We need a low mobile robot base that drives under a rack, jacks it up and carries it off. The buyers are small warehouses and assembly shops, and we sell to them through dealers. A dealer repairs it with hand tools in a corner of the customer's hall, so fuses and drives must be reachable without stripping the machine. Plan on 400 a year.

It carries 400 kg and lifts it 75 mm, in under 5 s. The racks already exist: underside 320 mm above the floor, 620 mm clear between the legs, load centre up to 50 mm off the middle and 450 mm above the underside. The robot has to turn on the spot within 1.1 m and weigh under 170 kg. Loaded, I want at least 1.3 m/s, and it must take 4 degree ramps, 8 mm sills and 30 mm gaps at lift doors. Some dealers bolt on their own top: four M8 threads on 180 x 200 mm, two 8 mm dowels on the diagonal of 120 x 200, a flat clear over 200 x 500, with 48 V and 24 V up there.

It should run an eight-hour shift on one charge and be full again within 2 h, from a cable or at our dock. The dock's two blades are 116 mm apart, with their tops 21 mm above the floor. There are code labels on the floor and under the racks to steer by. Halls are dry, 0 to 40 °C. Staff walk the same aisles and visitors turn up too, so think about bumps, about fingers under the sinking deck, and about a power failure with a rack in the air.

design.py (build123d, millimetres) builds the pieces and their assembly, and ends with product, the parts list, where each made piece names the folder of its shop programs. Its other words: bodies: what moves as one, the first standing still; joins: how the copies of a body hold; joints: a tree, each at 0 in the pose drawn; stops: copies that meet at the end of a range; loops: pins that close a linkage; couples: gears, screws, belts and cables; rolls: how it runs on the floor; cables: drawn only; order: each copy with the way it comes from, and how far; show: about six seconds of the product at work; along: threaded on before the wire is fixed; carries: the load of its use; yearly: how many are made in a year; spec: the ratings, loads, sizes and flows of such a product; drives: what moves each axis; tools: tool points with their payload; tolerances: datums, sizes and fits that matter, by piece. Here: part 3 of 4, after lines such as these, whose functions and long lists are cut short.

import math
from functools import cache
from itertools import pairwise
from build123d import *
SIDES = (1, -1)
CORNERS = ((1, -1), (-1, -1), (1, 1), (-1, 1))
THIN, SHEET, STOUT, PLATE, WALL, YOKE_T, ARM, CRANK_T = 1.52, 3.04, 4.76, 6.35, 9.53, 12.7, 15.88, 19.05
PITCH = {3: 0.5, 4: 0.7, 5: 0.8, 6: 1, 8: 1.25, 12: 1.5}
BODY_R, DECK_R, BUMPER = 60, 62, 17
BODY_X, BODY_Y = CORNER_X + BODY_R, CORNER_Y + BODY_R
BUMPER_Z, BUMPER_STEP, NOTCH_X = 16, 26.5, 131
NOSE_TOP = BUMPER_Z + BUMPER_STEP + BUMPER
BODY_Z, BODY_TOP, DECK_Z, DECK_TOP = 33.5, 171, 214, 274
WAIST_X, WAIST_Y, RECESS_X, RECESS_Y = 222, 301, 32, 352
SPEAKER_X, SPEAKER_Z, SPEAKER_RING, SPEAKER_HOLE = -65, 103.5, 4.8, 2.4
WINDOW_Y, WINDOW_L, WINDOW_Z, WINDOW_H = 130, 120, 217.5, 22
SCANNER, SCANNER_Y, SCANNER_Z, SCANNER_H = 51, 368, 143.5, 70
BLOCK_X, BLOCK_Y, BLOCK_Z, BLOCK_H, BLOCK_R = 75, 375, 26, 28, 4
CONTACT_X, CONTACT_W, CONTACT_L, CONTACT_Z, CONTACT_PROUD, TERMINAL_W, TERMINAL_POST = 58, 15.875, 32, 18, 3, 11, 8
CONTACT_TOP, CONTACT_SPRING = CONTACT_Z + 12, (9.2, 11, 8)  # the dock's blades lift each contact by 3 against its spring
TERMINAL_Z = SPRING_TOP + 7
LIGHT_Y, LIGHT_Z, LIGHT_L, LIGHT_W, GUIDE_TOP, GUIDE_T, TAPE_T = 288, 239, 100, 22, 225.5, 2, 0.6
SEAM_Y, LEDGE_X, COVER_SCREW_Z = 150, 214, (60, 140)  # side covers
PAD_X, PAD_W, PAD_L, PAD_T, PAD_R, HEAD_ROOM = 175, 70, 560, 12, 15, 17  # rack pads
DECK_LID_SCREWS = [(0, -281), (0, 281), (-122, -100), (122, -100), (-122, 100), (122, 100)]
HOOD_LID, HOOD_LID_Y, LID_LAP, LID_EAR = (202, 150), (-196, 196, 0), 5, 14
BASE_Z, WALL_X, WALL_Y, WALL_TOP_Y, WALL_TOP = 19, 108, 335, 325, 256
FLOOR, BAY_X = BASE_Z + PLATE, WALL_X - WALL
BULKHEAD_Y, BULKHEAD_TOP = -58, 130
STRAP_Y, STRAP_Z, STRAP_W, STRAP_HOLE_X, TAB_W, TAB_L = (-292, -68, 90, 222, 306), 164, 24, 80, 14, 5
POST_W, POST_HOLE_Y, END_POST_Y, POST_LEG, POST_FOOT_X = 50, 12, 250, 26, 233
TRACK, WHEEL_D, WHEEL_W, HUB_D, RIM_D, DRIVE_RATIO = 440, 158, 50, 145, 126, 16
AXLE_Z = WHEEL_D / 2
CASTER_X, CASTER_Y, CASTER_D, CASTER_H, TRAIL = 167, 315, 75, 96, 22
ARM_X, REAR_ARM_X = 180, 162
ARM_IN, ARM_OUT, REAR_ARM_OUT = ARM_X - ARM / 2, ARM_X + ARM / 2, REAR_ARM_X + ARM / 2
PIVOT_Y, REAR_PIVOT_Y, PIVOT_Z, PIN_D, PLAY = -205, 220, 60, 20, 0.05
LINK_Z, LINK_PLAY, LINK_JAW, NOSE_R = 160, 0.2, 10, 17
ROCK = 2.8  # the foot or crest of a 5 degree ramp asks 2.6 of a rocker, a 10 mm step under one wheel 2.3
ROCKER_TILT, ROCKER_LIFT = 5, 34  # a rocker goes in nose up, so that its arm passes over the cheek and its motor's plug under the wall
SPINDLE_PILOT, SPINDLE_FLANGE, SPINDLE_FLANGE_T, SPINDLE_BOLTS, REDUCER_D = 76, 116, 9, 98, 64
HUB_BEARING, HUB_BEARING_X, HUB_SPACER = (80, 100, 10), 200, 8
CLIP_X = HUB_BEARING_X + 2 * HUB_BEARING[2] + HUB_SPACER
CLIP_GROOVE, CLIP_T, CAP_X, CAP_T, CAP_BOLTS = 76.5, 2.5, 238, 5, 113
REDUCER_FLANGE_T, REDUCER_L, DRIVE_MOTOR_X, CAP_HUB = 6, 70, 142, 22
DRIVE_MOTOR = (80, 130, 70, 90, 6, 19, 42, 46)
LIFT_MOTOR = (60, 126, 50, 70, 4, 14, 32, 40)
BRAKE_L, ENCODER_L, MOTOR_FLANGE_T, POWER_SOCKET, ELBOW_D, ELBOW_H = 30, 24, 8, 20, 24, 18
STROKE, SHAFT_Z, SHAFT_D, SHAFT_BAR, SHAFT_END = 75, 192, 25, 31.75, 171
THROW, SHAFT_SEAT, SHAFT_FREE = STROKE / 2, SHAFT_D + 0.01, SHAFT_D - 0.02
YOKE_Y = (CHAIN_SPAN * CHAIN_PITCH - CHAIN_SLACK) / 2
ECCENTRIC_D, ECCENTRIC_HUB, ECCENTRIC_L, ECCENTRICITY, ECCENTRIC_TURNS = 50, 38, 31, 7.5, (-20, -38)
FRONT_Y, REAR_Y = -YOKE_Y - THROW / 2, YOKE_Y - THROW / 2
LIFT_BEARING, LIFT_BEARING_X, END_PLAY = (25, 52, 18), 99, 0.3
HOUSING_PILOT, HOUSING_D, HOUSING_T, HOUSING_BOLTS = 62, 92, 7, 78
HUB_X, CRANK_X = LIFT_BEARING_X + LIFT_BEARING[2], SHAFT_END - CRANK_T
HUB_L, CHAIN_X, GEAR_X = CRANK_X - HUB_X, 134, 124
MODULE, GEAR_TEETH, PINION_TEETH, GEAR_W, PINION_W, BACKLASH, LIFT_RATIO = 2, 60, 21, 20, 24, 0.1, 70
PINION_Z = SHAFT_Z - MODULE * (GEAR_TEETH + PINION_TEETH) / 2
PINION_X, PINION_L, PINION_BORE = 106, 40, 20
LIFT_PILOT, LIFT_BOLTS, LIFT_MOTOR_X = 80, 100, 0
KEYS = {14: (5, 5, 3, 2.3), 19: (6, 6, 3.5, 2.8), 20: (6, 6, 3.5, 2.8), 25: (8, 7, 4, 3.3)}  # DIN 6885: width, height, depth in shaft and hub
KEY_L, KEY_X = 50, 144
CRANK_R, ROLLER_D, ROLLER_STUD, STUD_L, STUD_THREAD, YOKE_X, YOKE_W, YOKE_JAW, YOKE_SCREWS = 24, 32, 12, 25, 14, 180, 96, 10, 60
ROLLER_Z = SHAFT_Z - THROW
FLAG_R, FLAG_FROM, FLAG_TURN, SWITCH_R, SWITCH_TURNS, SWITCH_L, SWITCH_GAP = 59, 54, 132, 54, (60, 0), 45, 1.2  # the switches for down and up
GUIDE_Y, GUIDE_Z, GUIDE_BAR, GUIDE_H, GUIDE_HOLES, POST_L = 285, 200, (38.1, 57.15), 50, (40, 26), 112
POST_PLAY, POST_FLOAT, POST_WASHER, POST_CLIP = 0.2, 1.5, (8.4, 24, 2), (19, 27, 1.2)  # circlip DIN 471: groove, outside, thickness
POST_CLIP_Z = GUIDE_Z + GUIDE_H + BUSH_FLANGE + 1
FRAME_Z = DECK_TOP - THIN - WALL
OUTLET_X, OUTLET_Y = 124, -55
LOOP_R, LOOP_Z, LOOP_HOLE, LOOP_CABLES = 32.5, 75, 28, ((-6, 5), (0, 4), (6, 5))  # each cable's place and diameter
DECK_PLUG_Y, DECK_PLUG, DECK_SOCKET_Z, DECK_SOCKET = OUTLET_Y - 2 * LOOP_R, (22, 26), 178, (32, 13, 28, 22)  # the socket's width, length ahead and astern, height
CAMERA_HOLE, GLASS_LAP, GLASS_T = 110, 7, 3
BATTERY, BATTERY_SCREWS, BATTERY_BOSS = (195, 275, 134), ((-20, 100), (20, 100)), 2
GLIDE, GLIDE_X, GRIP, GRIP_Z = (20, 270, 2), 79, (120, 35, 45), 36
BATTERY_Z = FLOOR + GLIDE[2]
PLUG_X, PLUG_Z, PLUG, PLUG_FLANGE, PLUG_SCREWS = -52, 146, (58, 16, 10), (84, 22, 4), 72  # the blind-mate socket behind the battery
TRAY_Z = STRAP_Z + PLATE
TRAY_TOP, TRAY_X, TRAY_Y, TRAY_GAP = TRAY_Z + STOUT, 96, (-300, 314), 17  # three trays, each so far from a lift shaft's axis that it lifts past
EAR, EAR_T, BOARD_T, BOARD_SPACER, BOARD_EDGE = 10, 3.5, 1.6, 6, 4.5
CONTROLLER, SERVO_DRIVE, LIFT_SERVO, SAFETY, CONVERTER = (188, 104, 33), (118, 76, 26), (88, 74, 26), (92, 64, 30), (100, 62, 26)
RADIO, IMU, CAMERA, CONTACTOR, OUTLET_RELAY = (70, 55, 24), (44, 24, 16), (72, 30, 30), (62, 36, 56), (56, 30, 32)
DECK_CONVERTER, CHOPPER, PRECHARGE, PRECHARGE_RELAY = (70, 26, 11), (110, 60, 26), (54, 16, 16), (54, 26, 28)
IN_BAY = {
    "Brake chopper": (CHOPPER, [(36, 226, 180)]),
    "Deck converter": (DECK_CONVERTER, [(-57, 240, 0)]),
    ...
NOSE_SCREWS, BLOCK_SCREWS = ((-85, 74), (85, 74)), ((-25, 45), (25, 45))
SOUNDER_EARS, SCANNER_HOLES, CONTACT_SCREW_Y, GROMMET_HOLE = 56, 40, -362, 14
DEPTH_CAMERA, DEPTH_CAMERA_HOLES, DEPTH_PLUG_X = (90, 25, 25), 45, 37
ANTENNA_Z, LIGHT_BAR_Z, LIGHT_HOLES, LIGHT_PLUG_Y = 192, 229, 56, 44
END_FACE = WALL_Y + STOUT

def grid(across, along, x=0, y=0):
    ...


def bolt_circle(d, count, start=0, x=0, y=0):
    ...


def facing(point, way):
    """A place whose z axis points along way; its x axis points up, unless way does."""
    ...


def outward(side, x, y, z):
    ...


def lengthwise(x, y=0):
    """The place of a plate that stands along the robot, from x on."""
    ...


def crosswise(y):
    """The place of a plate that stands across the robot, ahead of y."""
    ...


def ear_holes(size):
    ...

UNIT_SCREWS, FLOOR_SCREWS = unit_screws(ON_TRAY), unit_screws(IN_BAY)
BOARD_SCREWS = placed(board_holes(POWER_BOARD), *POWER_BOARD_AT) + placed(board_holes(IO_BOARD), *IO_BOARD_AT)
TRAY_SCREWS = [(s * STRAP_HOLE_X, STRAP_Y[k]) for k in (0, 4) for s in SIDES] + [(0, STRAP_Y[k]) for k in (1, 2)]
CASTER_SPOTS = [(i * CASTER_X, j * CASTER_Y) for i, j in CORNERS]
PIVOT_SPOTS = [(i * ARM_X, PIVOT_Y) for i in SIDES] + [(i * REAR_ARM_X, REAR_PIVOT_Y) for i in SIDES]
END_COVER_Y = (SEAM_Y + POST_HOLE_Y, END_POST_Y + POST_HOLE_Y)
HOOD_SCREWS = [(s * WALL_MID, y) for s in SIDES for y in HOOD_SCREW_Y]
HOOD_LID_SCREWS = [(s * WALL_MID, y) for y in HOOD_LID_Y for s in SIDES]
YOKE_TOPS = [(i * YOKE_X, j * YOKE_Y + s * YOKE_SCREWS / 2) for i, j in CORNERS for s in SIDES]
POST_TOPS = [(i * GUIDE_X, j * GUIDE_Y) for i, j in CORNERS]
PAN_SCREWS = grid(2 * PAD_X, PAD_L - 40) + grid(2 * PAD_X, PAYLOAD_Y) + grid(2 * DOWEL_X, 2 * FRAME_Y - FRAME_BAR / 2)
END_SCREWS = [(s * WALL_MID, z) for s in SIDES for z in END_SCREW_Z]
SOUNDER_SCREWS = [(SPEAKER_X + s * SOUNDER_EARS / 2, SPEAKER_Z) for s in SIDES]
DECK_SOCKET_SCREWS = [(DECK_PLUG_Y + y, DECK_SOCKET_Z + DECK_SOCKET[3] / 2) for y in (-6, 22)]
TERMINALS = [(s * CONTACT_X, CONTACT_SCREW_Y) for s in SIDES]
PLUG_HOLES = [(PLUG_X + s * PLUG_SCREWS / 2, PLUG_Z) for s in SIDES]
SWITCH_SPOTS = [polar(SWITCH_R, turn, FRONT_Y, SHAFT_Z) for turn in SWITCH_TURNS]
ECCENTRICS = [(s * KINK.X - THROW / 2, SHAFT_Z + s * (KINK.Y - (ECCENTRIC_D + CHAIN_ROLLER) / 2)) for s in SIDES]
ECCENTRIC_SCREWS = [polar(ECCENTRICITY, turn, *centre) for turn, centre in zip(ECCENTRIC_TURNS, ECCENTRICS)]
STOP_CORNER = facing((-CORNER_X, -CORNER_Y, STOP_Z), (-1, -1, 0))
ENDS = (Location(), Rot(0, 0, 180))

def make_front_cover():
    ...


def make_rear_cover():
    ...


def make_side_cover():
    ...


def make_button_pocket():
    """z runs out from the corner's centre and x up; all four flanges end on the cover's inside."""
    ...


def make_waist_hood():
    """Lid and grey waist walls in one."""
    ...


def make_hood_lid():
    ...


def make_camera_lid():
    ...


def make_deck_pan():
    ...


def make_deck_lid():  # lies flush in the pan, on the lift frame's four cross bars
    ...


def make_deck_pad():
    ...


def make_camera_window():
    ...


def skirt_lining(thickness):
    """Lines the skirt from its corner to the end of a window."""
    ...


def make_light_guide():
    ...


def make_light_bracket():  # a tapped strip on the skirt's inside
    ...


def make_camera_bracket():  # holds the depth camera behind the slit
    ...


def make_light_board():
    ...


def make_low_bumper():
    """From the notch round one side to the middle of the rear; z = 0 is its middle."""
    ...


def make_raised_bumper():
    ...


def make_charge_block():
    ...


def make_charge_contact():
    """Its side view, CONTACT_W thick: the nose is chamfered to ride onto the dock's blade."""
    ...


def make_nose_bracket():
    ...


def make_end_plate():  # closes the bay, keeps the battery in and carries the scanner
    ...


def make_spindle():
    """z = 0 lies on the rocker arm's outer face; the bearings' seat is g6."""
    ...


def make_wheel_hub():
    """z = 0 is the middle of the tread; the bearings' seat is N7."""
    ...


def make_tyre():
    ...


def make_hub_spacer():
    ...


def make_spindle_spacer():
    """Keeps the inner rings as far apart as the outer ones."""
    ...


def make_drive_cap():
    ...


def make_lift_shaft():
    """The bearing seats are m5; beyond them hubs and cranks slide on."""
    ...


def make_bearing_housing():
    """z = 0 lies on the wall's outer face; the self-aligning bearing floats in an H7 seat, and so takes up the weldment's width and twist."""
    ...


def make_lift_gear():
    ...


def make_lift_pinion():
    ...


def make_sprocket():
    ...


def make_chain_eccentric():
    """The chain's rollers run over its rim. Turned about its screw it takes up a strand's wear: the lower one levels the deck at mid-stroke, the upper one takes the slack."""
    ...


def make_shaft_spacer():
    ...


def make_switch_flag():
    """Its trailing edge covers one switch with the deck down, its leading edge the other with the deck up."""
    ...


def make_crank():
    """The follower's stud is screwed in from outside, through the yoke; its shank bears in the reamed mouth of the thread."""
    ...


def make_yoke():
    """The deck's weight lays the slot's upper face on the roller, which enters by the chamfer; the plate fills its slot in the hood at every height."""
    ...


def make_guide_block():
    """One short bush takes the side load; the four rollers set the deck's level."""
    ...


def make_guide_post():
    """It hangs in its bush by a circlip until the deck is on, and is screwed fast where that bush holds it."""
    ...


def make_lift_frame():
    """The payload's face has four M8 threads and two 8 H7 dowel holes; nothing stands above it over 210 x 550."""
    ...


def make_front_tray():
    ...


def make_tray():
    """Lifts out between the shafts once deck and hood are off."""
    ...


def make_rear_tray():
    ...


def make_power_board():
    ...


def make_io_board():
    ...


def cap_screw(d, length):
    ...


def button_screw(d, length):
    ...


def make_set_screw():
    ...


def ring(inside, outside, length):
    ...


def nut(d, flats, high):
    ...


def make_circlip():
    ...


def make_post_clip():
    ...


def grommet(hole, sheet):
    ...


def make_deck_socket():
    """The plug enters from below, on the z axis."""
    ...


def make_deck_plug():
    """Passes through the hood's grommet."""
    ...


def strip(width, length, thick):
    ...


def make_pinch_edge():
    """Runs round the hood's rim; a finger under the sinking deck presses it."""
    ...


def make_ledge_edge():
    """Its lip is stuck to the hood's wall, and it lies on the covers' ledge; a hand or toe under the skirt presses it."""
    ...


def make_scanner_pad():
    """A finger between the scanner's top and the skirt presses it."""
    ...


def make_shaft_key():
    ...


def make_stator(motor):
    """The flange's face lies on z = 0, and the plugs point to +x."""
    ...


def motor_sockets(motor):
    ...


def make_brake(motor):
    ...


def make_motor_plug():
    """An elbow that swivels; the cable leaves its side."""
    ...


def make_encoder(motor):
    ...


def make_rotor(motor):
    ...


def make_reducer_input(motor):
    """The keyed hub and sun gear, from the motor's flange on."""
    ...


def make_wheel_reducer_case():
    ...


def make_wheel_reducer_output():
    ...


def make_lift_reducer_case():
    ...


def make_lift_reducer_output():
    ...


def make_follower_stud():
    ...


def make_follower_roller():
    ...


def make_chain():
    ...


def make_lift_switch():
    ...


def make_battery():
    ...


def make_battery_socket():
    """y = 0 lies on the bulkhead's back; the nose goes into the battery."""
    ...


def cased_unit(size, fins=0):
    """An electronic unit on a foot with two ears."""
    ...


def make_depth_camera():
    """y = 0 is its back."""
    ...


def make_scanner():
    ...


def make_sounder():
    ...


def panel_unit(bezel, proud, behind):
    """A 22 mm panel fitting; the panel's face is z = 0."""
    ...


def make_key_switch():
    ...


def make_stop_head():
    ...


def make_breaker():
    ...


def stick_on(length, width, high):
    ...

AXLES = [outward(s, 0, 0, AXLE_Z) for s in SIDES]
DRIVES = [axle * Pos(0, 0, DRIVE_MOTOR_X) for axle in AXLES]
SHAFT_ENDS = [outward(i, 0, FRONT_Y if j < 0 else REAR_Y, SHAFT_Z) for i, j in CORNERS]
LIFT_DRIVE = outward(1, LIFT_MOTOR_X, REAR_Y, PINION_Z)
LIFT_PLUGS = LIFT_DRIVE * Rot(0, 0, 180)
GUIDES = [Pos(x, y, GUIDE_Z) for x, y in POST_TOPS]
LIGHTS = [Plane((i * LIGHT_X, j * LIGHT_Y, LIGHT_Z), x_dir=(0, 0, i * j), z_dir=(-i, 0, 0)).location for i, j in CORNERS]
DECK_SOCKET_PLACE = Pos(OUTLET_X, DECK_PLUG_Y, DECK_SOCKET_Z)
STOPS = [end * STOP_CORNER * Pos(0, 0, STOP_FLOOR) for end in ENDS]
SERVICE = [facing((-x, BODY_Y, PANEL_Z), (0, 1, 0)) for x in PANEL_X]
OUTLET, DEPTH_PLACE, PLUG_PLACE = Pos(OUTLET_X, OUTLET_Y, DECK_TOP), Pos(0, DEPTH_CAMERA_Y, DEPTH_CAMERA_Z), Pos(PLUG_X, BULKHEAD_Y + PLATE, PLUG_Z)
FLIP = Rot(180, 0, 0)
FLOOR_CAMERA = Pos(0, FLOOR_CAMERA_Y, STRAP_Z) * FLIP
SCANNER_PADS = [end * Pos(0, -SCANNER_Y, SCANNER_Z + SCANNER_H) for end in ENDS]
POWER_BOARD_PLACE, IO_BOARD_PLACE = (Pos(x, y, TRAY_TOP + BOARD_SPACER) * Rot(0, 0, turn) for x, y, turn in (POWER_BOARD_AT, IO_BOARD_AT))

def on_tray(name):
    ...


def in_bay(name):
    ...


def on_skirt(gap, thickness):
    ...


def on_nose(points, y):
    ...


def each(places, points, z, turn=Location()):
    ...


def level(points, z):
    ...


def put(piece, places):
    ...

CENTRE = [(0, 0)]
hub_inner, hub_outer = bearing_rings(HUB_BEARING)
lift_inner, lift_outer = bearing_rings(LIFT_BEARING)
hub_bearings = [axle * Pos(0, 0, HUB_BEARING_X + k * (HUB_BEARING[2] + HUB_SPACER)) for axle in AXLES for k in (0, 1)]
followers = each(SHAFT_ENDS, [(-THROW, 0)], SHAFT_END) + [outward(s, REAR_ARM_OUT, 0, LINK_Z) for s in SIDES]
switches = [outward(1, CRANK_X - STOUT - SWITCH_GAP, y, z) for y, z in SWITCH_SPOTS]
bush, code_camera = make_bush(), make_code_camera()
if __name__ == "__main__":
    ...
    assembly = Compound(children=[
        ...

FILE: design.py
        *put(make_spindle(), each(AXLES, CENTRE, ARM_OUT)),  # Spindle
        *put(make_wheel_reducer_case(), DRIVES),  # Wheel reducer case
        *put(make_reducer_input(DRIVE_MOTOR), DRIVES),  # Wheel reducer input
        *put(make_wheel_reducer_output(), DRIVES),  # Wheel reducer output
        *put(cap_screw(8, 30), each(AXLES, bolt_circle(SPINDLE_BOLTS, 4), ARM_IN - REDUCER_FLANGE_T, FLIP)),  # Spindle screw, thread lock
        *put(make_stator(DRIVE_MOTOR), DRIVES),  # Drive motor stator
        *put(make_rotor(DRIVE_MOTOR), DRIVES),  # Drive motor rotor
        *put(make_brake(DRIVE_MOTOR), DRIVES),  # Drive motor brake
        *put(make_encoder(DRIVE_MOTOR), DRIVES),  # Drive motor encoder
        *put(make_motor_plug(), [drive * motor_sockets(DRIVE_MOTOR)["motor"] for drive in DRIVES] + [LIFT_PLUGS * motor_sockets(LIFT_MOTOR)["motor"]]),  # Motor plug
        *put(cap_screw(6, 20), each(DRIVES, bolt_circle(DRIVE_MOTOR[3], 4, 45), -MOTOR_FLANGE_T, FLIP)),  # Drive motor screw, thread lock
        *put(make_wheel_hub(), each(AXLES, CENTRE, TRACK / 2)),  # Wheel hub
        *put(make_tyre(), each(AXLES, CENTRE, TRACK / 2)),  # Tyre
        *put(hub_inner, hub_bearings),  # Hub bearing inner
        *put(hub_outer, hub_bearings),  # Hub bearing outer
        *put(make_hub_spacer(), each(hub_bearings, CENTRE, HUB_BEARING[2])),  # Hub spacer
        *put(make_spindle_spacer(), each(hub_bearings[::2], CENTRE, HUB_BEARING[2])),  # Spindle spacer
        *put(make_circlip(), each(AXLES, CENTRE, CLIP_X)),  # Circlip
        *put(make_drive_cap(), each(AXLES, CENTRE, CAP_X)),  # Drive cap
        *put(button_screw(6, 16), each(AXLES, bolt_circle(CAP_BOLTS, 6), CAP_X + CAP_T)),  # Cap screw, thread lock
        LIFT_DRIVE * make_lift_reducer_case(),  # Lift reducer case-1
        LIFT_DRIVE * make_reducer_input(LIFT_MOTOR),  # Lift reducer input-1
        LIFT_DRIVE * Rot(0, 0, 180) * make_lift_reducer_output(),  # Lift reducer output-1
        *put(cap_screw(6, 20), each([LIFT_DRIVE], bolt_circle(LIFT_BOLTS, 4, 45), WALL_X - LIFT_MOTOR_X)),  # Lift reducer screw, thread lock
        LIFT_DRIVE * make_stator(LIFT_MOTOR),  # Lift motor stator-1

        LIFT_DRIVE * make_rotor(LIFT_MOTOR),  # Lift motor rotor-1
        LIFT_PLUGS * make_brake(LIFT_MOTOR),  # Lift motor brake-1
        LIFT_PLUGS * make_encoder(LIFT_MOTOR),  # Lift motor encoder-1
        *put(cap_screw(4, 16), each([LIFT_DRIVE], bolt_circle(LIFT_MOTOR[3], 4, 45), -MOTOR_FLANGE_T, FLIP)),  # Lift motor screw, thread lock
        outward(1, PINION_X, REAR_Y, PINION_Z) * Rot(0, 0, 180) * make_lift_pinion(),  # Lift pinion-1
        outward(1, PINION_X + PINION_L, REAR_Y, PINION_Z) * ring(6.6, 28, 3),  # End washer-1
        outward(1, PINION_X + PINION_L + 3, REAR_Y, PINION_Z) * button_screw(6, 16),  # Pinion screw, thread lock-1
        *put(make_lift_shaft(), SHAFT_ENDS[::2]),  # Lift shaft
        *put(make_bearing_housing(), each(SHAFT_ENDS, CENTRE, WALL_X)),  # Bearing housing
        *put(lift_inner, each(SHAFT_ENDS, CENTRE, LIFT_BEARING_X)),  # Lift bearing inner
        *put(lift_outer, each(SHAFT_ENDS, CENTRE, LIFT_BEARING_X)),  # Lift bearing outer
        *put(cap_screw(6, 16), each(SHAFT_ENDS, bolt_circle(HOUSING_BOLTS, 4, 45), WALL_X + HOUSING_T)),  # Housing screw, thread lock
        *put(make_shaft_key(), each(SHAFT_ENDS, CENTRE, KEY_X)),  # Shaft key
        SHAFT_ENDS[2] * Pos(0, 0, HUB_X) * make_lift_gear(),  # Lift gear-1
        *put(make_sprocket(), each(SHAFT_ENDS[1::2], CENTRE, HUB_X)),  # Sprocket
        Pos(-CHAIN_X, -THROW / 2, SHAFT_Z) * Plane.YZ.location * make_chain(),  # Chain-1
        *put(make_chain_eccentric(), [outward(-1, WALL_X, *centre) * Rot(0, 0, 90 - turn) for turn, centre in zip(ECCENTRIC_TURNS, ECCENTRICS)]),  # Chain eccentric
        *put(cap_screw(8, 40), [outward(-1, WALL_X + ECCENTRIC_L, y, z) for y, z in ECCENTRIC_SCREWS]),  # Eccentric screw, thread lock
        SHAFT_ENDS[0] * Pos(0, 0, HUB_X) * make_shaft_spacer(),  # Shaft spacer-1
        SHAFT_ENDS[0] * Pos(0, 0, CRANK_X - STOUT) * make_switch_flag(),  # Switch flag-1
        *put(make_lift_switch(), switches),  # Lift switch
        *put(nut(8, 13, 4), [outward(1, WALL_X, y, z) for y, z in SWITCH_SPOTS]),  # Switch nut
        *put(make_crank(), each(SHAFT_ENDS, CENTRE, CRANK_X)),  # Crank
        *put(make_set_screw(), [end * facing((SHAFT_D / 2 + KEYS[SHAFT_D][1] - KEYS[SHAFT_D][2] + 8, 0, CRANK_X + CRANK_T / 2), (1, 0, 0)) for end in SHAFT_ENDS]),  # Crank set screw, thread lock
        *put(make_follower_stud(), followers),  # Follower stud
        *put(make_follower_roller(), followers),  # Follower roller
        *put(nut(ROLLER_STUD, 18, 6), each(followers[4:], CENTRE, -ARM, FLIP)),  # Follower nut, thread lock
        *put(make_yoke(), [Pos(0, j * YOKE_Y) * ENDS[i < 0] * lengthwise(YOKE_X - YOKE_T / 2) for i, j in CORNERS]),  # Yoke
        *put(make_guide_block(), GUIDES),  # Guide block
        *put(bush, each(GUIDES, CENTRE, GUIDE_H)),  # Guide bush
        *put(cap_screw(6, 45), [outward(i, WALL_X + GUIDE_BAR[0], y, z) for i, j in CORNERS for y, z in grid(*GUIDE_HOLES, j * GUIDE_Y, GUIDE_Z + GUIDE_H / 2)]),  # Guide screw, thread lock
        *put(make_guide_post(), level(POST_TOPS, FRAME_Z)),  # Guide post
        *put(make_post_clip(), level(POST_TOPS, POST_CLIP_Z)),  # Post circlip
        Pos(0, 0, FRAME_Z) * make_lift_frame(),  # Lift frame-1
        *put(button_screw(8, 20), level(YOKE_TOPS, FRAME_Z + WALL) + level(POST_TOPS, FRAME_Z + WALL + POST_WASHER[2])),  # Frame screw, thread lock
        *put(ring(*POST_WASHER), level(POST_TOPS, FRAME_Z + WALL)),  # Post washer
        Location() * make_deck_pan(),  # Deck pan-1
        *put(button_screw(5, 10), level(PAN_SCREWS, DECK_TOP)),  # Pan screw, thread lock
        *put(make_deck_pad(), [end * Pos(PAD_X, 0, DECK_TOP) for end in ENDS]),  # Deck pad
        Pos(0, 0, DECK_TOP - THIN) * make_deck_lid(),  # Deck lid-1
        *put(button_screw(5, 10), level(DECK_LID_SCREWS, DECK_TOP)),  # Deck lid screw
        *put(make_camera_window(), [Pos(0, 0, z - GLASS_T) for z in (DECK_TOP - THIN, WALL_TOP + THIN)]),  # Camera window
        OUTLET * panel_unit(27, 9, 24),  # Deck outlet-1
        *put(make_light_bracket(), each(LIGHTS, CENTRE, -SHEET)),  # Light bracket
        *put(make_light_board(), LIGHTS),  # Light board
        *put(button_screw(3, 4), each(LIGHTS, [(0, s * LIGHT_HOLES / 2) for s in SIDES], BOARD_T)),  # Light screw
        *put(skirt_lining(TAPE_T), on_skirt(0, TAPE_T)),  # Foam tape
        *put(make_light_guide(), on_skirt(TAPE_T, GUIDE_T)),  # Light guide
        Pos(0, 0, TRAY_Z) * make_tray(),  # Tray-1
        Pos(0, 0, TRAY_Z) * make_front_tray(),  # Front tray-1
        Pos(0, 0, TRAY_Z) * make_rear_tray(),  # Rear tray-1
        *put(cap_screw(4, 10), level(TRAY_SCREWS, TRAY_TOP)),  # Tray screw
        *put(cased_unit(CONTROLLER, 10), on_tray("Controller")),  # Controller
        *put(cased_unit(SERVO_DRIVE, 5), on_tray("Servo drive")),  # Servo drive
        *put(cased_unit(LIFT_SERVO, 5), on_tray("Lift servo drive")),  # Lift servo drive
        *put(cased_unit(SAFETY), on_tray("Safety controller")),  # Safety controller
        *put(cased_unit(CONVERTER, 6), on_tray("Converter")),  # Converter
        *put(cased_unit(RADIO), on_tray("Radio")),  # Radio
        *put(cased_unit(IMU), on_tray("Inertial sensor")),  # Inertial sensor
        *put(code_camera, on_tray("Top camera")),  # Top camera
        *put(cap_screw(4, 8), level(UNIT_SCREWS, TRAY_TOP + EAR_T)),  # Unit screw
        POWER_BOARD_PLACE * make_power_board(),  # Power board-1
        IO_BOARD_PLACE * make_io_board(),  # IO board-1
        *put(ring(3.2, 6, BOARD_SPACER), level(BOARD_SCREWS, TRAY_TOP)),  # Board spacer
        *put(cap_screw(3, 12), level(BOARD_SCREWS, TRAY_TOP + BOARD_SPACER + BOARD_T)),  # Board screw
        FLOOR_CAMERA * code_camera,  # Floor camera-1
        *put(cap_screw(4, 8), each([FLOOR_CAMERA], ear_holes(CAMERA), EAR_T)),  # Floor camera screw
        *put(cased_unit(CHOPPER, 6), in_bay("Brake chopper")),  # Brake chopper
        *put(cased_unit(DECK_CONVERTER), in_bay("Deck converter")),  # Deck converter
        *put(cased_unit(CONTACTOR), in_bay("Contactor")),  # Contactor
        *put(cased_unit(OUTLET_RELAY), in_bay("Outlet relay")),  # Outlet relay
        *put(cased_unit(PRECHARGE_RELAY), in_bay("Precharge relay")),  # Precharge relay
        *put(cased_unit(PRECHARGE), in_bay("Precharge resistor")),  # Precharge resistor
        *put(cap_screw(4, 8), level(FLOOR_SCREWS, FLOOR + EAR_T)),  # Floor screw
        PLUG_PLACE * make_battery_socket(),  # Battery socket-1
        *put(cap_screw(4, 10), [facing((x, BULKHEAD_Y + PLATE + PLUG_FLANGE[2], z), (0, 1, 0)) for x, z in PLUG_HOLES]),  # Socket screw
        DECK_SOCKET_PLACE * make_deck_socket(),  # Deck socket-1
        DECK_SOCKET_PLACE * make_deck_plug(),  # Deck plug-1
        *put(cap_screw(4, 40), [outward(1, WALL_X + DECK_SOCKET[0], y, z) for y, z in DECK_SOCKET_SCREWS]),  # Deck socket screw
        Pos(0, -WALL_Y, BATTERY_Z) * make_battery(),  # Battery-1
        *put(strip(*GLIDE), [Pos(s * GLIDE_X, BATTERY[1] / 2 - WALL_Y, z) for z in (FLOOR, BATTERY_Z + BATTERY[2]) for s in SIDES]),  # Glide strip
        *put(cap_screw(6, 12), on_nose(BATTERY_SCREWS, END_FACE)),  # Battery screw, thread lock
        *put(make_end_plate(), ENDS),  # End plate
        *put(cap_screw(5, 12), [end * place for end in ENDS for place in on_nose(END_SCREWS, END_FACE)]),  # End screw, thread lock
        *put(make_scanner(), [end * Pos(0, -SCANNER_Y, SCANNER_Z) for end in ENDS]),  # Laser scanner
        *put(cap_screw(3, 10), each(ENDS, [(s * SCANNER_HOLES / 2, -SCANNER_Y) for s in SIDES], SCANNER_Z - STOUT, FLIP)),  # Scanner screw
        *put(make_scanner_pad(), SCANNER_PADS),  # Scanner pad
        Pos(SPEAKER_X, 0, SPEAKER_Z) * crosswise(-END_FACE) * make_sounder(),  # Sounder-1
        *put(cap_screw(4, 8), on_nose(SOUNDER_SCREWS, END_FACE + EAR_T)),  # Sounder screw
        Location() * make_nose_bracket(),  # Nose bracket-1
        *put(grommet(GROMMET_HOLE, SHEET), level(TERMINALS, NOSE_TOP - SHEET)),  # Grommet
        *put(cap_screw(4, 8), on_nose(NOSE_SCREWS, END_FACE + SHEET)),  # Nose screw, thread lock
        Location() * make_charge_block(),  # Charge block-1
        *put(cap_screw(4, 40), on_nose(BLOCK_SCREWS, BLOCK_Y)),  # Block screw, thread lock
        *put(make_charge_contact(), [lengthwise(s * CONTACT_X - CONTACT_W / 2) for s in SIDES]),  # Charge contact
        *put(ring(*CONTACT_SPRING), level(TERMINALS, CONTACT_TOP)),  # Contact spring
        *put(ring(5.3, TERMINAL_POST, TERMINAL_Z - CONTACT_TOP), level(TERMINALS, CONTACT_TOP)),  # Terminal post
        *put(ring(5.3, 10, 1), level(TERMINALS, TERMINAL_Z)),  # Cable lug
        *put(cap_screw(5, 25), level(TERMINALS, TERMINAL_Z + 1)),  # Terminal screw, thread lock
        Location() * make_waist_hood(),  # Waist hood-1
        *put(button_screw(4, 8), level(HOOD_SCREWS, WALL_TOP + THIN)),  # Hood screw, thread lock
        *put(make_hood_lid(), [Pos(0, y, WALL_TOP + THIN) for y in HOOD_LID_Y[:2]]),  # Hood lid
        Pos(0, 0, WALL_TOP + THIN) * make_camera_lid(),  # Camera lid-1
        *put(button_screw(4, 10), level(HOOD_LID_SCREWS, WALL_TOP + 2 * THIN)),  # Hood lid screw
        Pos(OUTLET_X, OUTLET_Y, WALL_TOP) * grommet(LOOP_HOLE, THIN),  # Hood grommet-1
        Pos(0, 0, WALL_TOP + THIN) * make_pinch_edge(),  # Pinch edge-1
        *put(make_ledge_edge(), [end * Pos(WAIST_X, 0, BODY_TOP + 0.2) for end in ENDS]),  # Ledge edge
        Location() * make_camera_bracket(),  # Camera bracket-1
        DEPTH_PLACE * make_depth_camera(),  # Depth camera-1
        *put(button_screw(3, 8), [DEPTH_PLACE * facing((s * DEPTH_CAMERA_HOLES / 2, SHEET, 0), (0, 1, 0)) for s in SIDES]),  # Camera screw, thread lock
        *put(stick_on(80, 20, 8), [outward(s, WAIST_X, 0, ANTENNA_Z) for s in SIDES]),  # Antenna
        *put(stick_on(2 * WINDOW_Y + WINDOW_L, 14, 3.5), [outward(s, WAIST_X, 0, LIGHT_BAR_Z) for s in SIDES]),  # Light bar
        Location() * make_front_cover(),  # Front cover-1
        ENDS[1] * make_rear_cover(),  # Rear cover-1
        *put(make_side_cover(), ENDS),  # Side cover
        *put(button_screw(4, 6), [outward(i, BODY_X, j * y, z) for i, j in CORNERS for y in END_COVER_Y for z in COVER_SCREW_Z]),  # End cover screw, thread lock
        *put(button_screw(4, 6), [outward(i, BODY_X, j * (SEAM_Y - POST_HOLE_Y), z) for i in SIDES for j in SIDES for z in COVER_SCREW_Z]),  # Side cover screw, thread lock
        *put(make_button_pocket(), [end * STOP_CORNER for end in ENDS]),  # Button pocket
        *put(panel_unit(29, 4, 38), STOPS),  # Stop button
        *put(make_stop_head(), STOPS),  # Stop button head
        *put(panel_unit(25, 3, 30), SERVICE[:2]),  # Push button
        SERVICE[2] * make_breaker(),  # Main breaker-1
        SERVICE[3] * panel_unit(28, 8, 30),  # Charge socket-1
        SERVICE[4] * make_key_switch(),  # Brake switch-1
        SERVICE[5] * panel_unit(28, 8, 30),  # Service socket-1
        *put(nut(22, 26, 5), each(STOPS + SERVICE[:2] + SERVICE[3:] + [OUTLET], CENTRE, -THIN, FLIP) + SERVICE[2:3]),  # Panel nut
        *put(make_low_bumper(), [Pos(0, 0, BUMPER_Z + BUMPER / 2) * Rot(0, turn, 0) for turn in (0, 180)]),  # Low bumper
        ENDS[1] * Pos(0, BODY_Y, BUMPER_Z + BUMPER_STEP) * make_raised_bumper(),  # Raised bumper-1
    ])


# ---------------------------------------------------------------- the product

UP, DOWN, AHEAD, ASTERN, LEFT, RIGHT = [0, 0, 1], [0, 0, -1], [0, -1, 0], [0, 1, 0], [1, 0, 0], [-1, 0, 0]
HANDS = ((1, "left", LEFT, RIGHT), (2, "right", RIGHT, LEFT))
S235, S355, DC01, C45, CRMO = "mild steel S235", "structural steel S355", "steel DC01", "steel C45", "alloy steel 42CrMo4"
FRAME_PAINT, WHITE, GRAPHITE, ZINC = "#1c1c1e paint", "#eceef2 paint", "#343434 paint", "zinc steel"


def batch(name, size, k=1):
    """The k-th run of so many copies."""
    return [f"{name}-{n}" for n in range((k - 1) * size + 1, k * size + 1)]


def nth(k, *names):
    return [f"{name}-{k}" for name in names]


def step(copies, way=None, travel=40):
    return {"put": [copies] if isinstance(copies, str) else copies, **({"from": way, "travel": travel} if way else {})}


def made(material, finish, *names, **more):
    return {name: {"folder": name.lower().replace(" ", "_"), "material": material, "finish": finish, **more} for name in names}


def bought(name, finish, material, grams, *threads, **more):
    return {"bought": name, "finish": finish, "material": material, "grams": grams, **({"threads": list(threads)} if threads else {}), **more}


def standard(name, *pieces):
    return {piece: {"bought": name} for piece in pieces}


def thread(d, start, end, male=False, pitch=None):
    return {"male": male, "d": d, "pitch": pitch or PITCH[d], "from": list(start), "to": list(end)}


def taps(d, points, z0, z1):
    return [thread(d, (x, y, z0), (x, y, z1)) for x, y in points]


def hinge(name, on, at, axis, **more):
    return {"name": name, "type": "hinge", "on": on, "moves": name, "at": list(at), "axis": axis, **more}


def motor_pieces(role, name, grams):
    parts = (("stator", "#202022 paint", "steel"), ("rotor", "steel", "steel"), ("brake", "aluminium", "steel"), ("encoder", "black plastic", "aluminium"))
    return {f"{role} motor {part}": bought(name, finish, material, g) for (part, finish, material), g in zip(parts, grams)}


def motor_parts(role, k):
    return nth(k, *(f"{role} motor {part}" for part in ("stator", "rotor", "brake", "encoder")))


def reducer_parts(role, k):
    return nth(k, *(f"{role} reducer {part}" for part in ("case", "input", "output")))


def plugged_motor(name, parts, plug, way):
    """The motor takes its plug on the bench, with the brake's housing backed by the nest."""
    return {"group": name, "steps": [step(parts), step(plug, way, 20)]}


def caster_steps(k):
    return [step(nth(k, "Caster plate", "Caster fork", "Caster wheels"), DOWN, 110), step(batch("Caster screw, thread lock", 4, k), DOWN, 20)]


def sleeve_steps(k, out, inward):
    return [step(f"Pivot sleeve-{k}", out, 50), step(f"Pivot bush-{2 * k - 1}", out, 20), step(f"Pivot bush-{2 * k}", inward, 20)]


def pin_steps(k, out):
    return [{"group": f"pin {k}", "steps": [step(f"Pivot pin-{k}"), step(f"Keeper-{k}", DOWN, 10)]}, step(f"@pin {k}", out, 100), step(batch("Keeper screw, thread lock", 2, k), out, 15)]


def rocker_steps(k, hand, out, inward):
    bearing = lambda n: nth(n, "Hub bearing inner", "Hub bearing outer")
    return [
        {"group": f"{hand} wheel", "steps": [step(f"Wheel hub-{k}"), {"put": [f"Tyre-{k}"], "in_place": "poured"}, step(bearing(2 * k - 1), out, 50), step([f"Hub spacer-{2 * k - 1}", f"Spindle spacer-{k}"], out), step(bearing(2 * k), out)]},
        {"group": f"{hand} rocker", "steps": [
            step(f"Rocker arm-{k}"), step(f"Caster pad-{k}", DOWN), *sleeve_steps(k, out, inward),
            step(f"Spindle-{k}", out), step(reducer_parts("Wheel", k), inward, 80), step(batch("Spindle screw, thread lock", 4, k), inward),
            plugged_motor(f"{hand} motor", motor_parts("Drive", k), f"Motor plug-{k}", UP), step(f"@{hand} motor", inward), step(batch("Drive motor screw, thread lock", 4, k), inward, 130),
            *caster_steps(k)]},
        {"put": [f"@{hand} rocker"], "turn": {"at": [0, 0, AXLE_Z], "axis": RIGHT, "angle": ROCKER_TILT}, "path": [[0, 0, ROCKER_LIFT], [260 * out[0], 0, 0]]}, *pin_steps(k, out),
        {"group": f"{hand} rear arm", "steps": [step(f"Rear arm-{k}"), step(f"Caster pad-{k + 2}", DOWN), *sleeve_steps(k + 2, out, inward), *caster_steps(k + 2)]},
        step(f"@{hand} rear arm", UP, 260), *pin_steps(k + 2, out),
        step(nth(k + 4, "Follower stud", "Follower roller"), out, 100), step(f"Follower nut, thread lock-{k}", inward, 15),
        step(f"@{hand} wheel", out, 60), step(f"Circlip-{k}", out, 20), step(f"Hub spacer-{2 * k}", out, 20), step(f"Drive cap-{k}", out, 30), step(batch("Cap screw, thread lock", 6, k), out, 20)]


def shaft_steps(k, name):
    """k is the shaft's number; its left end has the odd copies."""
    bearing = lambda n: nth(n, "Lift bearing inner", "Lift bearing outer")
    left, right = 2 * k - 1, 2 * k
    return [
        {"group": name, "steps": [step(f"Lift shaft-{k}"), step(bearing(left), LEFT, 80), step(f"Shaft key-{left}", UP, 10), step(f"Bearing housing-{left}", LEFT, 80)]},
        step(f"@{name}", LEFT, 430), step(batch("Housing screw, thread lock", 4, left), LEFT, 20),
        step(bearing(right), RIGHT, 160), step(f"Shaft key-{right}", UP, 60), step(f"Bearing housing-{right}", RIGHT, 160), step(batch("Housing screw, thread lock", 4, right), RIGHT, 20)]


def corner_steps(k):
    out = LEFT if k % 2 else RIGHT
    return [
        step(f"Crank-{k}", out, 100), step(f"Crank set screw, thread lock-{k}", UP, 15),
        {"group": f"guide {k}", "steps": [step(f"Guide block-{k}"), step(f"Guide bush-{k}", UP, 20)]},
        step(f"@guide {k}", out, 145), step(batch("Guide screw, thread lock", 4, k), out, 50)]


def post_steps(k):
    return [{"group": f"post {k}", "steps": [step(f"Guide post-{k}"), step(f"Post circlip-{k}", UP, 15)]}, step(f"@post {k}", UP, 115)]


def cover_steps(k, cover, way, *fittings):
    out, inward = [way[1], way[1], 0], [-way[1], -way[1], 0]
    return [
        {"group": cover, "steps": [step(f"{cover}-1"), step(f"Button pocket-{k}", inward), step(nth(k, "Stop button", "Stop button head"), out, 60), step(f"Panel nut-{k}", inward, 45), *fittings]},
        step(f"@{cover}", way, 280), step(batch("End cover screw, thread lock", 4, 2 * k - 1), LEFT, 10), step(batch("End cover screw, thread lock", 4, 2 * k), RIGHT, 10)]


def bumper_steps(k, hand, out):
    return [{"group": f"{hand} bumper", "steps": [step(f"Bumper rail-{k}"), step(batch("Rail lug", 6, k), UP, 15), step(f"Low bumper-{k}", out, 280)]},
            step(f"@{hand} bumper", out, 280), step(batch("Rail screw, thread lock", 6, k), UP, 12)]


def scanner_steps(k):
    return [step(f"End plate-{k}"), step(f"Laser scanner-{k}", UP, 20), step(batch("Scanner screw", 2, k), DOWN, 12), step(f"Scanner pad-{k}", UP, 10)]


WHEEL_REDUCER = f"planetary wheel reducer 64, {DRIVE_RATIO}:1, 50 N m rated, 80 N m peak, splined shaft, lip seal"
LIFT_REDUCER = f"planetary reducer 90, {LIFT_RATIO}:1, 140 N m, sealed"
LIFT_BALLS = "self-aligning ball bearing 2205-2RS, 25 x 52 x 18"
DECK_CONNECTOR = "keyed push-pull connector, 60 V 15 A, signals and Ethernet"
CASTER = "twin-wheel swivel caster 75, polyurethane, 300 kg"
FOLLOWER = "needle cam follower KR32, stud M12x1.5"
STOP_BUTTON = "emergency stop button 22 mm, 2 NC, 24 V 2 A"
panel_thread = thread(22, (0, 0, 0), (0, 0, -12), True, 1)

PIECES = {
    **made(S235, FRAME_PAINT, "Side wall", "Bulkhead", "Tie", "Strap", "Cross member", "Outrigger", "Cheek", "Bumper rail", "Rail lug", "Cover stop", "Seam post", "End plate", "Nose bracket"),
    **made(S355, FRAME_PAINT, "Base plate", "Lift frame"),
    **made(S235, ZINC, "Caster pad", "Keeper", "Switch flag"),
    **made(S355, ZINC, "Rocker arm", "Rear arm", "Spindle", "Hub spacer", "Spindle spacer"),
    **made(C45, "blackened steel", "Pivot sleeve", "Drive cap", "Bearing housing", "Sprocket", "Shaft spacer", "Chain eccentric", "Crank"),
    **made(CRMO, "steel", "Lift shaft"),
    **made("case-hardening steel 16MnCr5", "steel", "Lift gear", "Lift pinion"),
    **made(C45, "chrome", "Pivot pin", "Guide post"),
    **made("wear steel 450 HB", "blackened steel", "Yoke"),
    **made("ductile iron", "blackened steel", "Wheel hub"),
    **made("TPU", "#2a2a2a plastic", "Tyre"),
    **made("aluminium 6061-T6", "aluminium", "Guide block", "Tray", "Front tray", "Rear tray"),
    **made(DC01, WHITE, "Front cover", "Rear cover", "Side cover", "Button pocket"),
    **made(DC01, GRAPHITE, "Deck pan", "Deck lid", "Light bracket", "Camera bracket"),
    **made("aluminium 5052-H32", "#b4b5b9 paint", "Waist hood", "Hood lid", "Camera lid"),
    **made("rubber NBR", "black rubber", "Deck pad"),
    **made("acrylic", "#62c4d0 plastic", "Light guide"),
    **made("acrylic", "clear", "Camera window"),
    **made("acetal (POM)", "#1e1e1e plastic", "Charge block"),
    **made("copper", "black nickel", "Charge contact"),
    **made("FR4", "green plastic", "Power board", "IO board"),
    **made("FR4", "white plastic", "Light board"),
    **motor_pieces("Drive", "servo motor 80, 48 V 750 W, 2.4 N m, 3000 rpm, with brake 2.4 N m and encoder 2500 lines", (1750, 600, 700, 250)),
    **motor_pieces("Lift", "servo motor 60, 48 V 400 W, 1.27 N m, 3000 rpm, with brake 1.5 N m and encoder 2500 lines", (950, 330, 450, 150)),
    "Motor plug": bought("push-pull elbow plug, 4 poles 30 A and 2 for the brake", "steel", "zinc", 45),
    "Wheel reducer case": bought(WHEEL_REDUCER, "aluminium", "steel", 1200, *taps(6, bolt_circle(DRIVE_MOTOR[3], 4, 45), 0, 14)),
    "Wheel reducer input": bought(WHEEL_REDUCER, "steel", "steel", 110),
    "Wheel reducer output": bought(WHEEL_REDUCER, "steel", "steel", 500),
    "Lift reducer case": bought(LIFT_REDUCER, "aluminium", "steel", 2200, *taps(4, bolt_circle(LIFT_MOTOR[3], 4, 45), 0, 14), *taps(6, bolt_circle(LIFT_BOLTS, 4, 45), BAY_X - LIFT_MOTOR_X, BAY_X - LIFT_MOTOR_X - 14)),
    "Lift reducer input": bought(LIFT_REDUCER, "steel", "steel", 100),
    "Lift reducer output": bought(LIFT_REDUCER, "steel", "steel", 1300, *taps(6, [(0, 0)], PINION_X + PINION_L - 1, PINION_X + PINION_L - 17)),
    "Caster plate": bought(CASTER, ZINC, "steel", 480),
    "Caster fork": bought(CASTER, ZINC, "steel", 370),
    "Caster wheels": bought(CASTER, "#2a2a2a plastic", "polyurethane", 550),
    "Follower stud": bought(FOLLOWER, "steel", "hardened steel", 40, thread(ROLLER_STUD, (0, 0, STUD_THREAD - STUD_L), (0, 0, -STUD_L), True, 1.5)),
    "Follower roller": bought(FOLLOWER, "steel", "hardened steel", 60),
    "Hub bearing inner": bought("ball bearing 6816-2RS, 80 x 100 x 10", "steel", "bearing steel", 60),
    "Hub bearing outer": bought("ball bearing 6816-2RS, 80 x 100 x 10", "steel", "bearing steel", 90),
    "Lift bearing inner": bought(LIFT_BALLS, "steel", "bearing steel", 55),
    "Lift bearing outer": bought(LIFT_BALLS, "steel", "bearing steel", 105),
    **{name: bought("flanged plain bush 20 x 23 x 16.5, PTFE-lined bronze", "bronze", "bronze", 16) for name in ("Pivot bush", "Guide bush")},
    "Chain": bought("roller chain 08B-1, 76 links", "blackened steel", "steel", 680),
    "Shaft key": bought("parallel key DIN 6885 A 8x7x50", "steel", "steel", 21),
    "Circlip": bought("circlip DIN 471 80x2.5", "blackened steel", "spring steel", 27, flexible=True),
    "Post circlip": bought("circlip DIN 471 20x1.2", "blackened steel", "spring steel", 1.3, flexible=True),
    "Post washer": bought("large washer ISO 7093 8.4 x 24 x 2", ZINC, "steel", 6),
    "End washer": bought("shaft end washer 6.6 x 28 x 3", ZINC, "steel", 14),
    "Buffer": bought("polyurethane buffer 25 x 15, 90 Shore A, with M6 stud", "#c9a227 plastic", "polyurethane", 16, thread(6, (0, 0, 0), (0, 0, -6), True)),
    "Glide strip": bought("self-adhesive polyamide glide strip 20 x 2", "white plastic", "PA6", 12),
    "Battery": bought("battery pack LiFePO4 48 V 32 Ah with BMS protection, thermistor, 60 A fuse, handle and blind-mate plug", "#27425f paint", "steel", 16600, *(thread(6, (x, 0, z - BATTERY_Z), (x, 12, z - BATTERY_Z)) for x, z in BATTERY_SCREWS)),
    "Battery socket": bought("floating blind-mate socket, 4 poles 60 V 60 A and 6 signals", "black plastic", "PA6", 70),
    "Controller": bought("robot controller, 8 cores, 24 V 25 W", "#303236 paint", "aluminium", 800),
    "Servo drive": bought("servo drive 48 V 20 A, 60 A peak, CAN, safe torque off, 24 V logic supply, encoder repeater, brake output with release input", "#303236 paint", "aluminium", 330),
    "Lift servo drive": bought("servo drive 48 V 12 A, 36 A peak, CAN, safe torque off, 24 V logic supply, brake output", "#303236 paint", "aluminium", 240),
    "Safety controller": bought("safety controller 24 V 4 W, dual channel, with speed monitor for two encoders", "#e0b414 plastic", "PC", 240),
    "Converter": bought("DC/DC converter 48 V to 24 V 10 A", "aluminium", "aluminium", 320),
    "Deck converter": bought("DC/DC converter 48 V to 24 V 3 A, current-limited", "aluminium", "aluminium", 80),
    "Brake chopper": bought("shunt regulator 57 V with braking resistor 2.2 ohm, 100 W, 1.5 kW for 2 s, thermal cut-out", "aluminium", "aluminium", 350),
    "Precharge resistor": bought("aluminium-clad resistor 22 ohm 25 W", "#b8923a paint", "aluminium", 20),
    "Precharge relay": bought("DC relay 60 V 6 A with mirror contact, suppressed coil 24 V 1 W", "black plastic", "PA6", 45),
    "Outlet relay": bought("DC relay, 2 poles 60 V 20 A, 200 A inrush, with mirror contact, suppressed coil 24 V 2 W", "black plastic", "PA6", 80),
    "Radio": bought("Wi-Fi 6 client 24 V 4 W, with two antenna sockets", "#303236 paint", "aluminium", 140),
    "Antenna": bought("stick-on antenna 2.4 and 5 GHz", "black plastic", "ABS", 15),
    "Inertial sensor": bought("inertial sensor, 6 axes, 24 V 0.5 W", "#b03a20 paint", "aluminium", 30),
    "Top camera": bought("code camera 24 V 4 W, 90 degree lens, polarised ring light", "#303236 paint", "aluminium", 120),
    "Floor camera": bought("code camera 24 V 4 W, 60 x 51 degree lens, strobed ring light, reads at 100 mm", "#303236 paint", "aluminium", 120),
    "Depth camera": bought("depth camera, Ethernet, 24 V 2 W", "#2a2a2c paint", "aluminium", 80, *(thread(3, (s * DEPTH_CAMERA_HOLES / 2, 0, 0), (s * DEPTH_CAMERA_HOLES / 2, -7, 0)) for s in SIDES)),

    "Laser scanner": bought("2D laser scanner for navigation and obstacles, not safety-rated, 30 m, field-select inputs, two field outputs and Ethernet, 24 V 4 W", "#19191b plastic", "PC", 140, *taps(3, [(s * SCANNER_HOLES / 2, 0) for s in SIDES], 0, 7)),
    "Sounder": bought("voice sounder 24 V 3 W", "black plastic", "ABS", 70),
    "Contactor": bought("DC contactor 48 V 80 A with mirror contact, suppressed coil 24 V 3 W", "black plastic", "PA6", 190),
    "Lift switch": bought("inductive proximity switch M8, 2 mm, PNP, 24 V", "steel", "stainless steel", 18, thread(8, (0, 0, 0), (0, 0, -SWITCH_L), True, 1)),
    "Light bar": bought("self-adhesive LED light bar 24 V 3 W", "#8fe0ea plastic", "silicone", 25),
    "Stop button": bought(STOP_BUTTON, "#77787c plastic", "PA6", 30, panel_thread),
    "Stop button head": bought(STOP_BUTTON, "#a81c22 plastic", "PA6", 10),
    "Push button": bought("lit push button 22 mm, 24 V 1 A", "steel", "stainless steel", 35, panel_thread),
    "Brake switch": bought("key switch 22 mm, spring return, 1 NO and 1 NC, 24 V 1 A", "black plastic", "PA6", 45, panel_thread),
    "Main breaker": bought("rotary DC circuit breaker 48 V 50 A", "black plastic", "PA6", 110, thread(22, (0, 0, 7), (0, 0, -THIN), True, 1)),
    "Charge socket": bought("charging socket, 2 poles, 60 V 30 A", "black plastic", "PA6", 40, panel_thread),
    "Service socket": bought("Ethernet panel socket 22 mm", "black plastic", "PA6", 25, panel_thread),
    "Deck outlet": bought("panel socket 48 V 10 A, 24 V 3 A, stop contacts, signals and Ethernet", "steel", "brass", 60, panel_thread),
    "Panel nut": bought("panel nut M22x1", "steel", "brass", 8, thread(22, (0, 0, 0), (0, 0, 5), pitch=1)),
    "Low bumper": bought("self-adhesive safety edge 17 x 17, 1160 long, 8k2", "#2c2c2c rubber", "rubber", 230),
    "Raised bumper": bought("self-adhesive safety edge 17 x 17, 261 long, 8k2", "#2c2c2c rubber", "rubber", 50),
    "Pinch edge": bought("self-adhesive safety edge 8 x 4, mitred into a ring, 8k2", "#d8b21c rubber", "rubber", 70),
    "Ledge edge": bought("self-adhesive pressure-sensing strip 28 x 2.5 with a lip, 590 long, 8k2", "#b4b5b9 rubber", "rubber", 55),
    "Scanner pad": bought("self-adhesive pressure-sensing pad 36 x 2.5, 8k2", "#19191b rubber", "rubber", 3),
    "Foam tape": bought("double-sided acrylic foam tape 0.6 x 12, trimmed", "clear", "foam", 1),
    "Hood grommet": bought("push-in grommet 24 x 28 x 1.5", "black rubber", "rubber", 2),
    "Deck socket": bought(f"wall socket of a {DECK_CONNECTOR}", "black plastic", "PA6", 45),
    "Deck plug": bought(f"cable plug of a {DECK_CONNECTOR}, with strain relief", "steel", "zinc", 35),
    "Contact spring": bought("compression spring 0.9 x 11 x 12, 3.2 N/mm", "steel", "spring steel", 0.6),
    "Terminal post": bought("tinned brass spacer 5.3 x 8 x 15", "steel", "brass", 3.6),
    "Cable lug": bought("tinned ring lug M5 for 6 mm2", "steel", "copper", 0.6),  # only its eye is drawn
    "Grommet": bought("push-in grommet 10 x 14 x 3", "black rubber", "rubber", 1),
    "Board spacer": bought("spacer 3.2 x 6 x 6", "steel", "brass", 1),
    # Liquid lock cracks plastics, so screws whose names have none carry a nylon patch.
    **standard("ISO4035 M8x1", "Switch nut"),
    **standard("ISO4035 M12x1.5", "Follower nut, thread lock"),
    **standard("ISO4026 M6x8", "Crank set screw, thread lock"),
    **standard("ISO4762 M3x10", "Scanner screw"),
    **standard("ISO4762 M3x12", "Board screw"),
    **standard("ISO4762 M4x8", "Unit screw", "Floor screw", "Floor camera screw", "Sounder screw", "Nose screw, thread lock"),
    **standard("ISO4762 M4x10", "Tray screw", "Socket screw"),
    **standard("ISO4762 M4x16", "Lift motor screw, thread lock"),
    **standard("ISO4762 M4x40", "Block screw, thread lock", "Deck socket screw"),
    **standard("ISO4762 M5x10", "Post screw, thread lock"),
    **standard("ISO4762 M5x12", "Keeper screw, thread lock", "End screw, thread lock"),
    **standard("ISO4762 M5x25", "Terminal screw, thread lock"),
    **standard("ISO4762 M6x12", "Battery screw, thread lock"),
    **standard("ISO4762 M6x16", "Housing screw, thread lock"),
    **standard("ISO4762 M6x20", "Drive motor screw, thread lock", "Lift reducer screw, thread lock"),
    **standard("ISO4762 M6x45", "Guide screw, thread lock"),
    **standard("ISO4762 M8x16", "Caster screw, thread lock"),
    **standard("ISO4762 M8x30", "Spindle screw, thread lock"),
    **standard("ISO4762 M8x40", "Eccentric screw, thread lock"),
    **standard("ISO7380 M3x4", "Light screw"),
    **standard("ISO7380 M3x8", "Camera screw, thread lock"),
    **standard("ISO7380 M4x6", "End cover screw, thread lock", "Side cover screw, thread lock"),
    **standard("ISO7380 M4x8", "Hood screw, thread lock"),
    **standard("ISO7380 M4x10", "Hood lid screw"),
    **standard("ISO7380 M5x8", "Rail screw, thread lock"),
    **standard("ISO7380 M5x10", "Pan screw, thread lock", "Deck lid screw"),
    **standard("ISO7380 M6x16", "Cap screw, thread lock", "Pinion screw, thread lock"),
    **standard("ISO7380 M8x20", "Frame screw, thread lock"),
}

BODIES = {"chassis": ["Base plate-1"]}
JOINTS, COUPLES, STOPS_MET, LOOPS = [], [], [], []
# The rockers reach their stops only with the robot off a level floor.
for k, hand, out, _ in HANDS:
    axle, link = (out[0] * TRACK / 2, 0, AXLE_Z), [out[0] * ARM_X, 0, LINK_Z]
    BODIES[f"{hand} rocker"] = [
        *nth(k, "Rocker arm", "Caster pad", "Caster plate", "Pivot sleeve", "Spindle", "Spindle spacer", "Circlip", "Wheel reducer case", "Drive motor stator", "Drive motor brake", "Drive motor encoder", "Motor plug"),
        *batch("Pivot bush", 2, k), *batch("Hub bearing inner", 2, k), *batch("Caster screw, thread lock", 4, k), *batch("Spindle screw, thread lock", 4, k), *batch("Drive motor screw, thread lock", 4, k)]
    BODIES[f"{hand} rear arm"] = [*nth(k, "Rear arm", "Follower nut, thread lock"), f"Follower stud-{k + 4}", *nth(k + 2, "Caster pad", "Caster plate", "Pivot sleeve"),
                                  *batch("Pivot bush", 2, k + 2), *batch("Caster screw, thread lock", 4, k + 2)]
    BODIES[f"{hand} link roller"] = [f"Follower roller-{k + 4}"]
    BODIES[f"{hand} wheel"] = [*nth(k, "Wheel hub", "Tyre", "Drive cap", "Wheel reducer output"), *batch("Hub bearing outer", 2, k), *batch("Hub spacer", 2, k), *batch("Cap screw, thread lock", 6, k)]
    BODIES[f"{hand} rotor"] = nth(k, "Drive motor rotor", "Wheel reducer input")
    JOINTS += [hinge(f"{hand} rocker", "chassis", (*PIVOT_SPOTS[k - 1], PIVOT_Z), LEFT, range=[-ROCK, ROCK]),
               hinge(f"{hand} rear arm", "chassis", (*PIVOT_SPOTS[k + 1], PIVOT_Z), LEFT), hinge(f"{hand} link roller", f"{hand} rear arm", link, LEFT),
               hinge(f"{hand} wheel", f"{hand} rocker", axle, LEFT), hinge(f"{hand} rotor", f"{hand} rocker", (out[0] * (DRIVE_MOTOR_X - 40), 0, AXLE_Z), LEFT)]
    COUPLES.append({"follows": f"{hand} rotor", "drive": f"{hand} wheel", "ratio": DRIVE_RATIO, "between": nth(k, "Wheel reducer input", "Wheel reducer output"), "unit": True})
    LOOPS.append({"between": [f"{hand} rocker", f"{hand} link roller"], "type": "slot", "at": link, "axis": LEFT, "along": ASTERN})
    STOPS_MET += [{"joint": f"{hand} rocker", "at": -ROCK, "between": nth(k, "Rocker arm", "Buffer")}, {"joint": f"{hand} rocker", "at": ROCK, "between": [f"Rocker arm-{k}", f"Follower roller-{k + 4}"]}]

BODIES["lift rotor"] = nth(1, "Lift motor rotor", "Lift reducer input")
BODIES["lift pinion"] = nth(1, "Lift reducer output", "Lift pinion", "End washer", "Pinion screw, thread lock")
for k, name, wheels in ((1, "front crank", ["Shaft spacer-1", "Switch flag-1"]), (2, "lift crank", ["Lift gear-1"])):
    BODIES[name] = [*nth(k, "Lift shaft", "Sprocket"), *wheels, *(c for piece in ("Lift bearing inner", "Shaft key", "Crank", "Crank set screw, thread lock", "Follower stud") for c in batch(piece, 2, k))]
BODIES["deck"] = [
    *nth(1, "Lift frame", "Deck pan", "Deck lid", "Camera window", "Deck outlet", "Camera bracket", "Depth camera"), "Panel nut-8", *batch("Camera screw, thread lock", 2), *batch("Deck lid screw", len(DECK_LID_SCREWS)),
    *batch("Deck pad", 2), *batch("Frame screw, thread lock", 12), *batch("Pan screw, thread lock", len(PAN_SCREWS)), *batch("Light screw", 8),
    *(c for piece in ("Yoke", "Guide post", "Post circlip", "Post washer", "Light bracket", "Light board", "Light guide", "Foam tape") for c in batch(piece, 4))]
JOINTS += [
    hinge("lift crank", "chassis", (0, REAR_Y, SHAFT_Z), LEFT, range=[0, 180]),
    hinge("front crank", "chassis", (0, FRONT_Y, SHAFT_Z), LEFT),
    hinge("lift pinion", "chassis", (BAY_X, REAR_Y, PINION_Z), LEFT),
    hinge("lift rotor", "chassis", (LIFT_MOTOR_X - 36, REAR_Y, PINION_Z), LEFT),
    {"name": "lift", "type": "slide", "on": "chassis", "moves": "deck", "at": [0, 0, FRAME_Z], "axis": UP, "range": [0, STROKE]}]
COUPLES += [
    {"follows": "lift pinion", "drive": "lift crank", "ratio": -GEAR_TEETH / PINION_TEETH, "between": ["Lift pinion-1", "Lift gear-1"]},
    {"follows": "lift rotor", "drive": "lift pinion", "ratio": LIFT_RATIO, "between": ["Lift reducer input-1", "Lift reducer output-1"], "unit": True},
    {"follows": "front crank", "drive": "lift crank", "between": ["Sprocket-1", "Sprocket-2"], "belt": "Chain-1", "ratio": 1}]
for k, ((i, j), (x, y)) in enumerate(zip(CORNERS, CASTER_SPOTS), 1):
    BODIES |= {f"swivel {k}": [f"Caster fork-{k}"], f"caster wheel {k}": [f"Caster wheels-{k}"], f"roller {k}": [f"Follower roller-{k}"]}
    JOINTS += [hinge(f"swivel {k}", HANDS[i < 0][1] + (" rear arm" if j > 0 else " rocker"), (x, y, CASTER_H - 12), UP),
               hinge(f"caster wheel {k}", f"swivel {k}", (x, y + TRAIL, CASTER_D / 2), LEFT),
               hinge(f"roller {k}", "lift crank" if j > 0 else "front crank", (i * YOKE_X, REAR_Y if j > 0 else FRONT_Y, ROLLER_Z), LEFT)]

WELDS = [("Base plate-1", c) for c in [*batch("Side wall", 2), "Bulkhead-1", "Cross member-1", *batch("Outrigger", 2), *batch("Cheek", 8), *batch("Cover stop", 8)]]
WELDS += [("Nose bracket-1", "Cover stop-9"), ("Deck pan-1", "Camera bracket-1"), *((f"Bumper rail-{k}", c) for k in (1, 2) for c in batch("Rail lug", 6, k))]
WELDS += [(wall, c) for wall in batch("Side wall", 2) for c in ["Bulkhead-1", *batch("Tie", 2), *batch("Strap", len(STRAP_Y)), "Cross member-1"]]
WELDS += [(f"Outrigger-{k}", c) for k in (1, 2) for c in [f"Side wall-{k}", *batch("Cheek", 2, k)]] + [("Cross member-1", c) for c in batch("Cheek", 4, 2)]
CARRIERS = batch("Rocker arm", 2) + batch("Rear arm", 2)
WELDS += [*zip(CARRIERS, batch("Caster pad", 4)), *zip(["Front cover-1", "Rear cover-1"], batch("Button pocket", 2)), *(("Deck pan-1", c) for c in batch("Light bracket", 4))]
PRESSES = [*zip(batch("Pivot sleeve", 4), CARRIERS), *zip(batch("Guide bush", 4), batch("Guide block", 4))]
for piece, seat, count in (("Pivot bush", "Pivot sleeve", 4), ("Hub bearing outer", "Wheel hub", 2), ("Lift bearing inner", "Lift shaft", 2)):
    PRESSES += [(c, f"{seat}-{k}") for k in range(1, count + 1) for c in batch(piece, 2, k)]
BONDS = [("Deck pan-1", c) for c in [*batch("Deck pad", 2), *batch("Foam tape", 4)]] + [("Waist hood-1", c) for c in [*batch("Antenna", 2), *batch("Light bar", 2), *batch("Ledge edge", 2), "Pinch edge-1"]]
BONDS += [*zip(batch("Foam tape", 4), batch("Light guide", 4)), *zip(batch("Bumper rail", 2), batch("Low bumper", 2)), ("Nose bracket-1", "Raised bumper-1")]
BONDS += [*zip(["Deck lid-1", "Camera lid-1"], batch("Camera window", 2)), *zip(batch("Laser scanner", 2), batch("Scanner pad", 2))]
BONDS += [*zip(["Base plate-1"] * 2 + ["Battery-1"] * 2, batch("Glide strip", 4))]
SNAPS = [*zip(batch("Circlip", 2), batch("Spindle", 2)), *zip(batch("Post circlip", 4), batch("Guide post", 4)), *((c, "Nose bracket-1") for c in batch("Grommet", 2)), ("Hood grommet-1", "Waist hood-1")]
PLUGGED = zip([*batch("Motor plug", 3), "Deck plug-1"], [*batch("Drive motor brake", 2), "Lift motor brake-1", "Deck socket-1"])
JOINS = [[a, b, kind] for kind, pairs in (("weld", WELDS), ("press", [*PRESSES, *PLUGGED]), ("glue", BONDS), ("overmould", zip(batch("Tyre", 2), batch("Wheel hub", 2))), ("snap", SNAPS)) for a, b in pairs]

ORDER = [
    # the weldment: the walls come bored, and two mandrels through the lift's seats hold them in line while they are welded
    {"group": "walls", "steps": [step("Side wall-1"), step(batch("Strap", len(STRAP_Y)), RIGHT, 20), step("Side wall-2", RIGHT, 20)]},
    step("Base plate-1"), step(["Cross member-1", "Bulkhead-1"], UP), step("@walls", UP, 150), step(batch("Tie", 2), UP, 100),
    step(batch("Outrigger", 2), UP, 240), step(batch("Cheek", 8), UP, 60), step(batch("Cover stop", 8), UP),
    # the battery's socket, the rear bay and the floor camera
    step("Battery socket-1", ASTERN, 25), step(batch("Socket screw", 2), ASTERN, 15), step(batch("Buffer", 2), UP, 70), step(batch("Glide strip", 2), UP, 10),
    *({"put": batch(name, len(spots)), "path": [[0, 0, 20], [0, 240, 0]]} for name, (_, spots) in IN_BAY.items()), {"put": batch("Floor screw", len(FLOOR_SCREWS)), "path": [[0, 0, 75], [0, 240, 0]]},
    step("Floor camera-1", DOWN, 150), step(batch("Floor camera screw", 2), DOWN, 150),
    # the lift drive, then the running gear
    {"put": reducer_parts("Lift", 1), "path": [[-50, 0, 0], [0, 0, 200]]}, step(batch("Lift reducer screw, thread lock", 4), LEFT, 25),
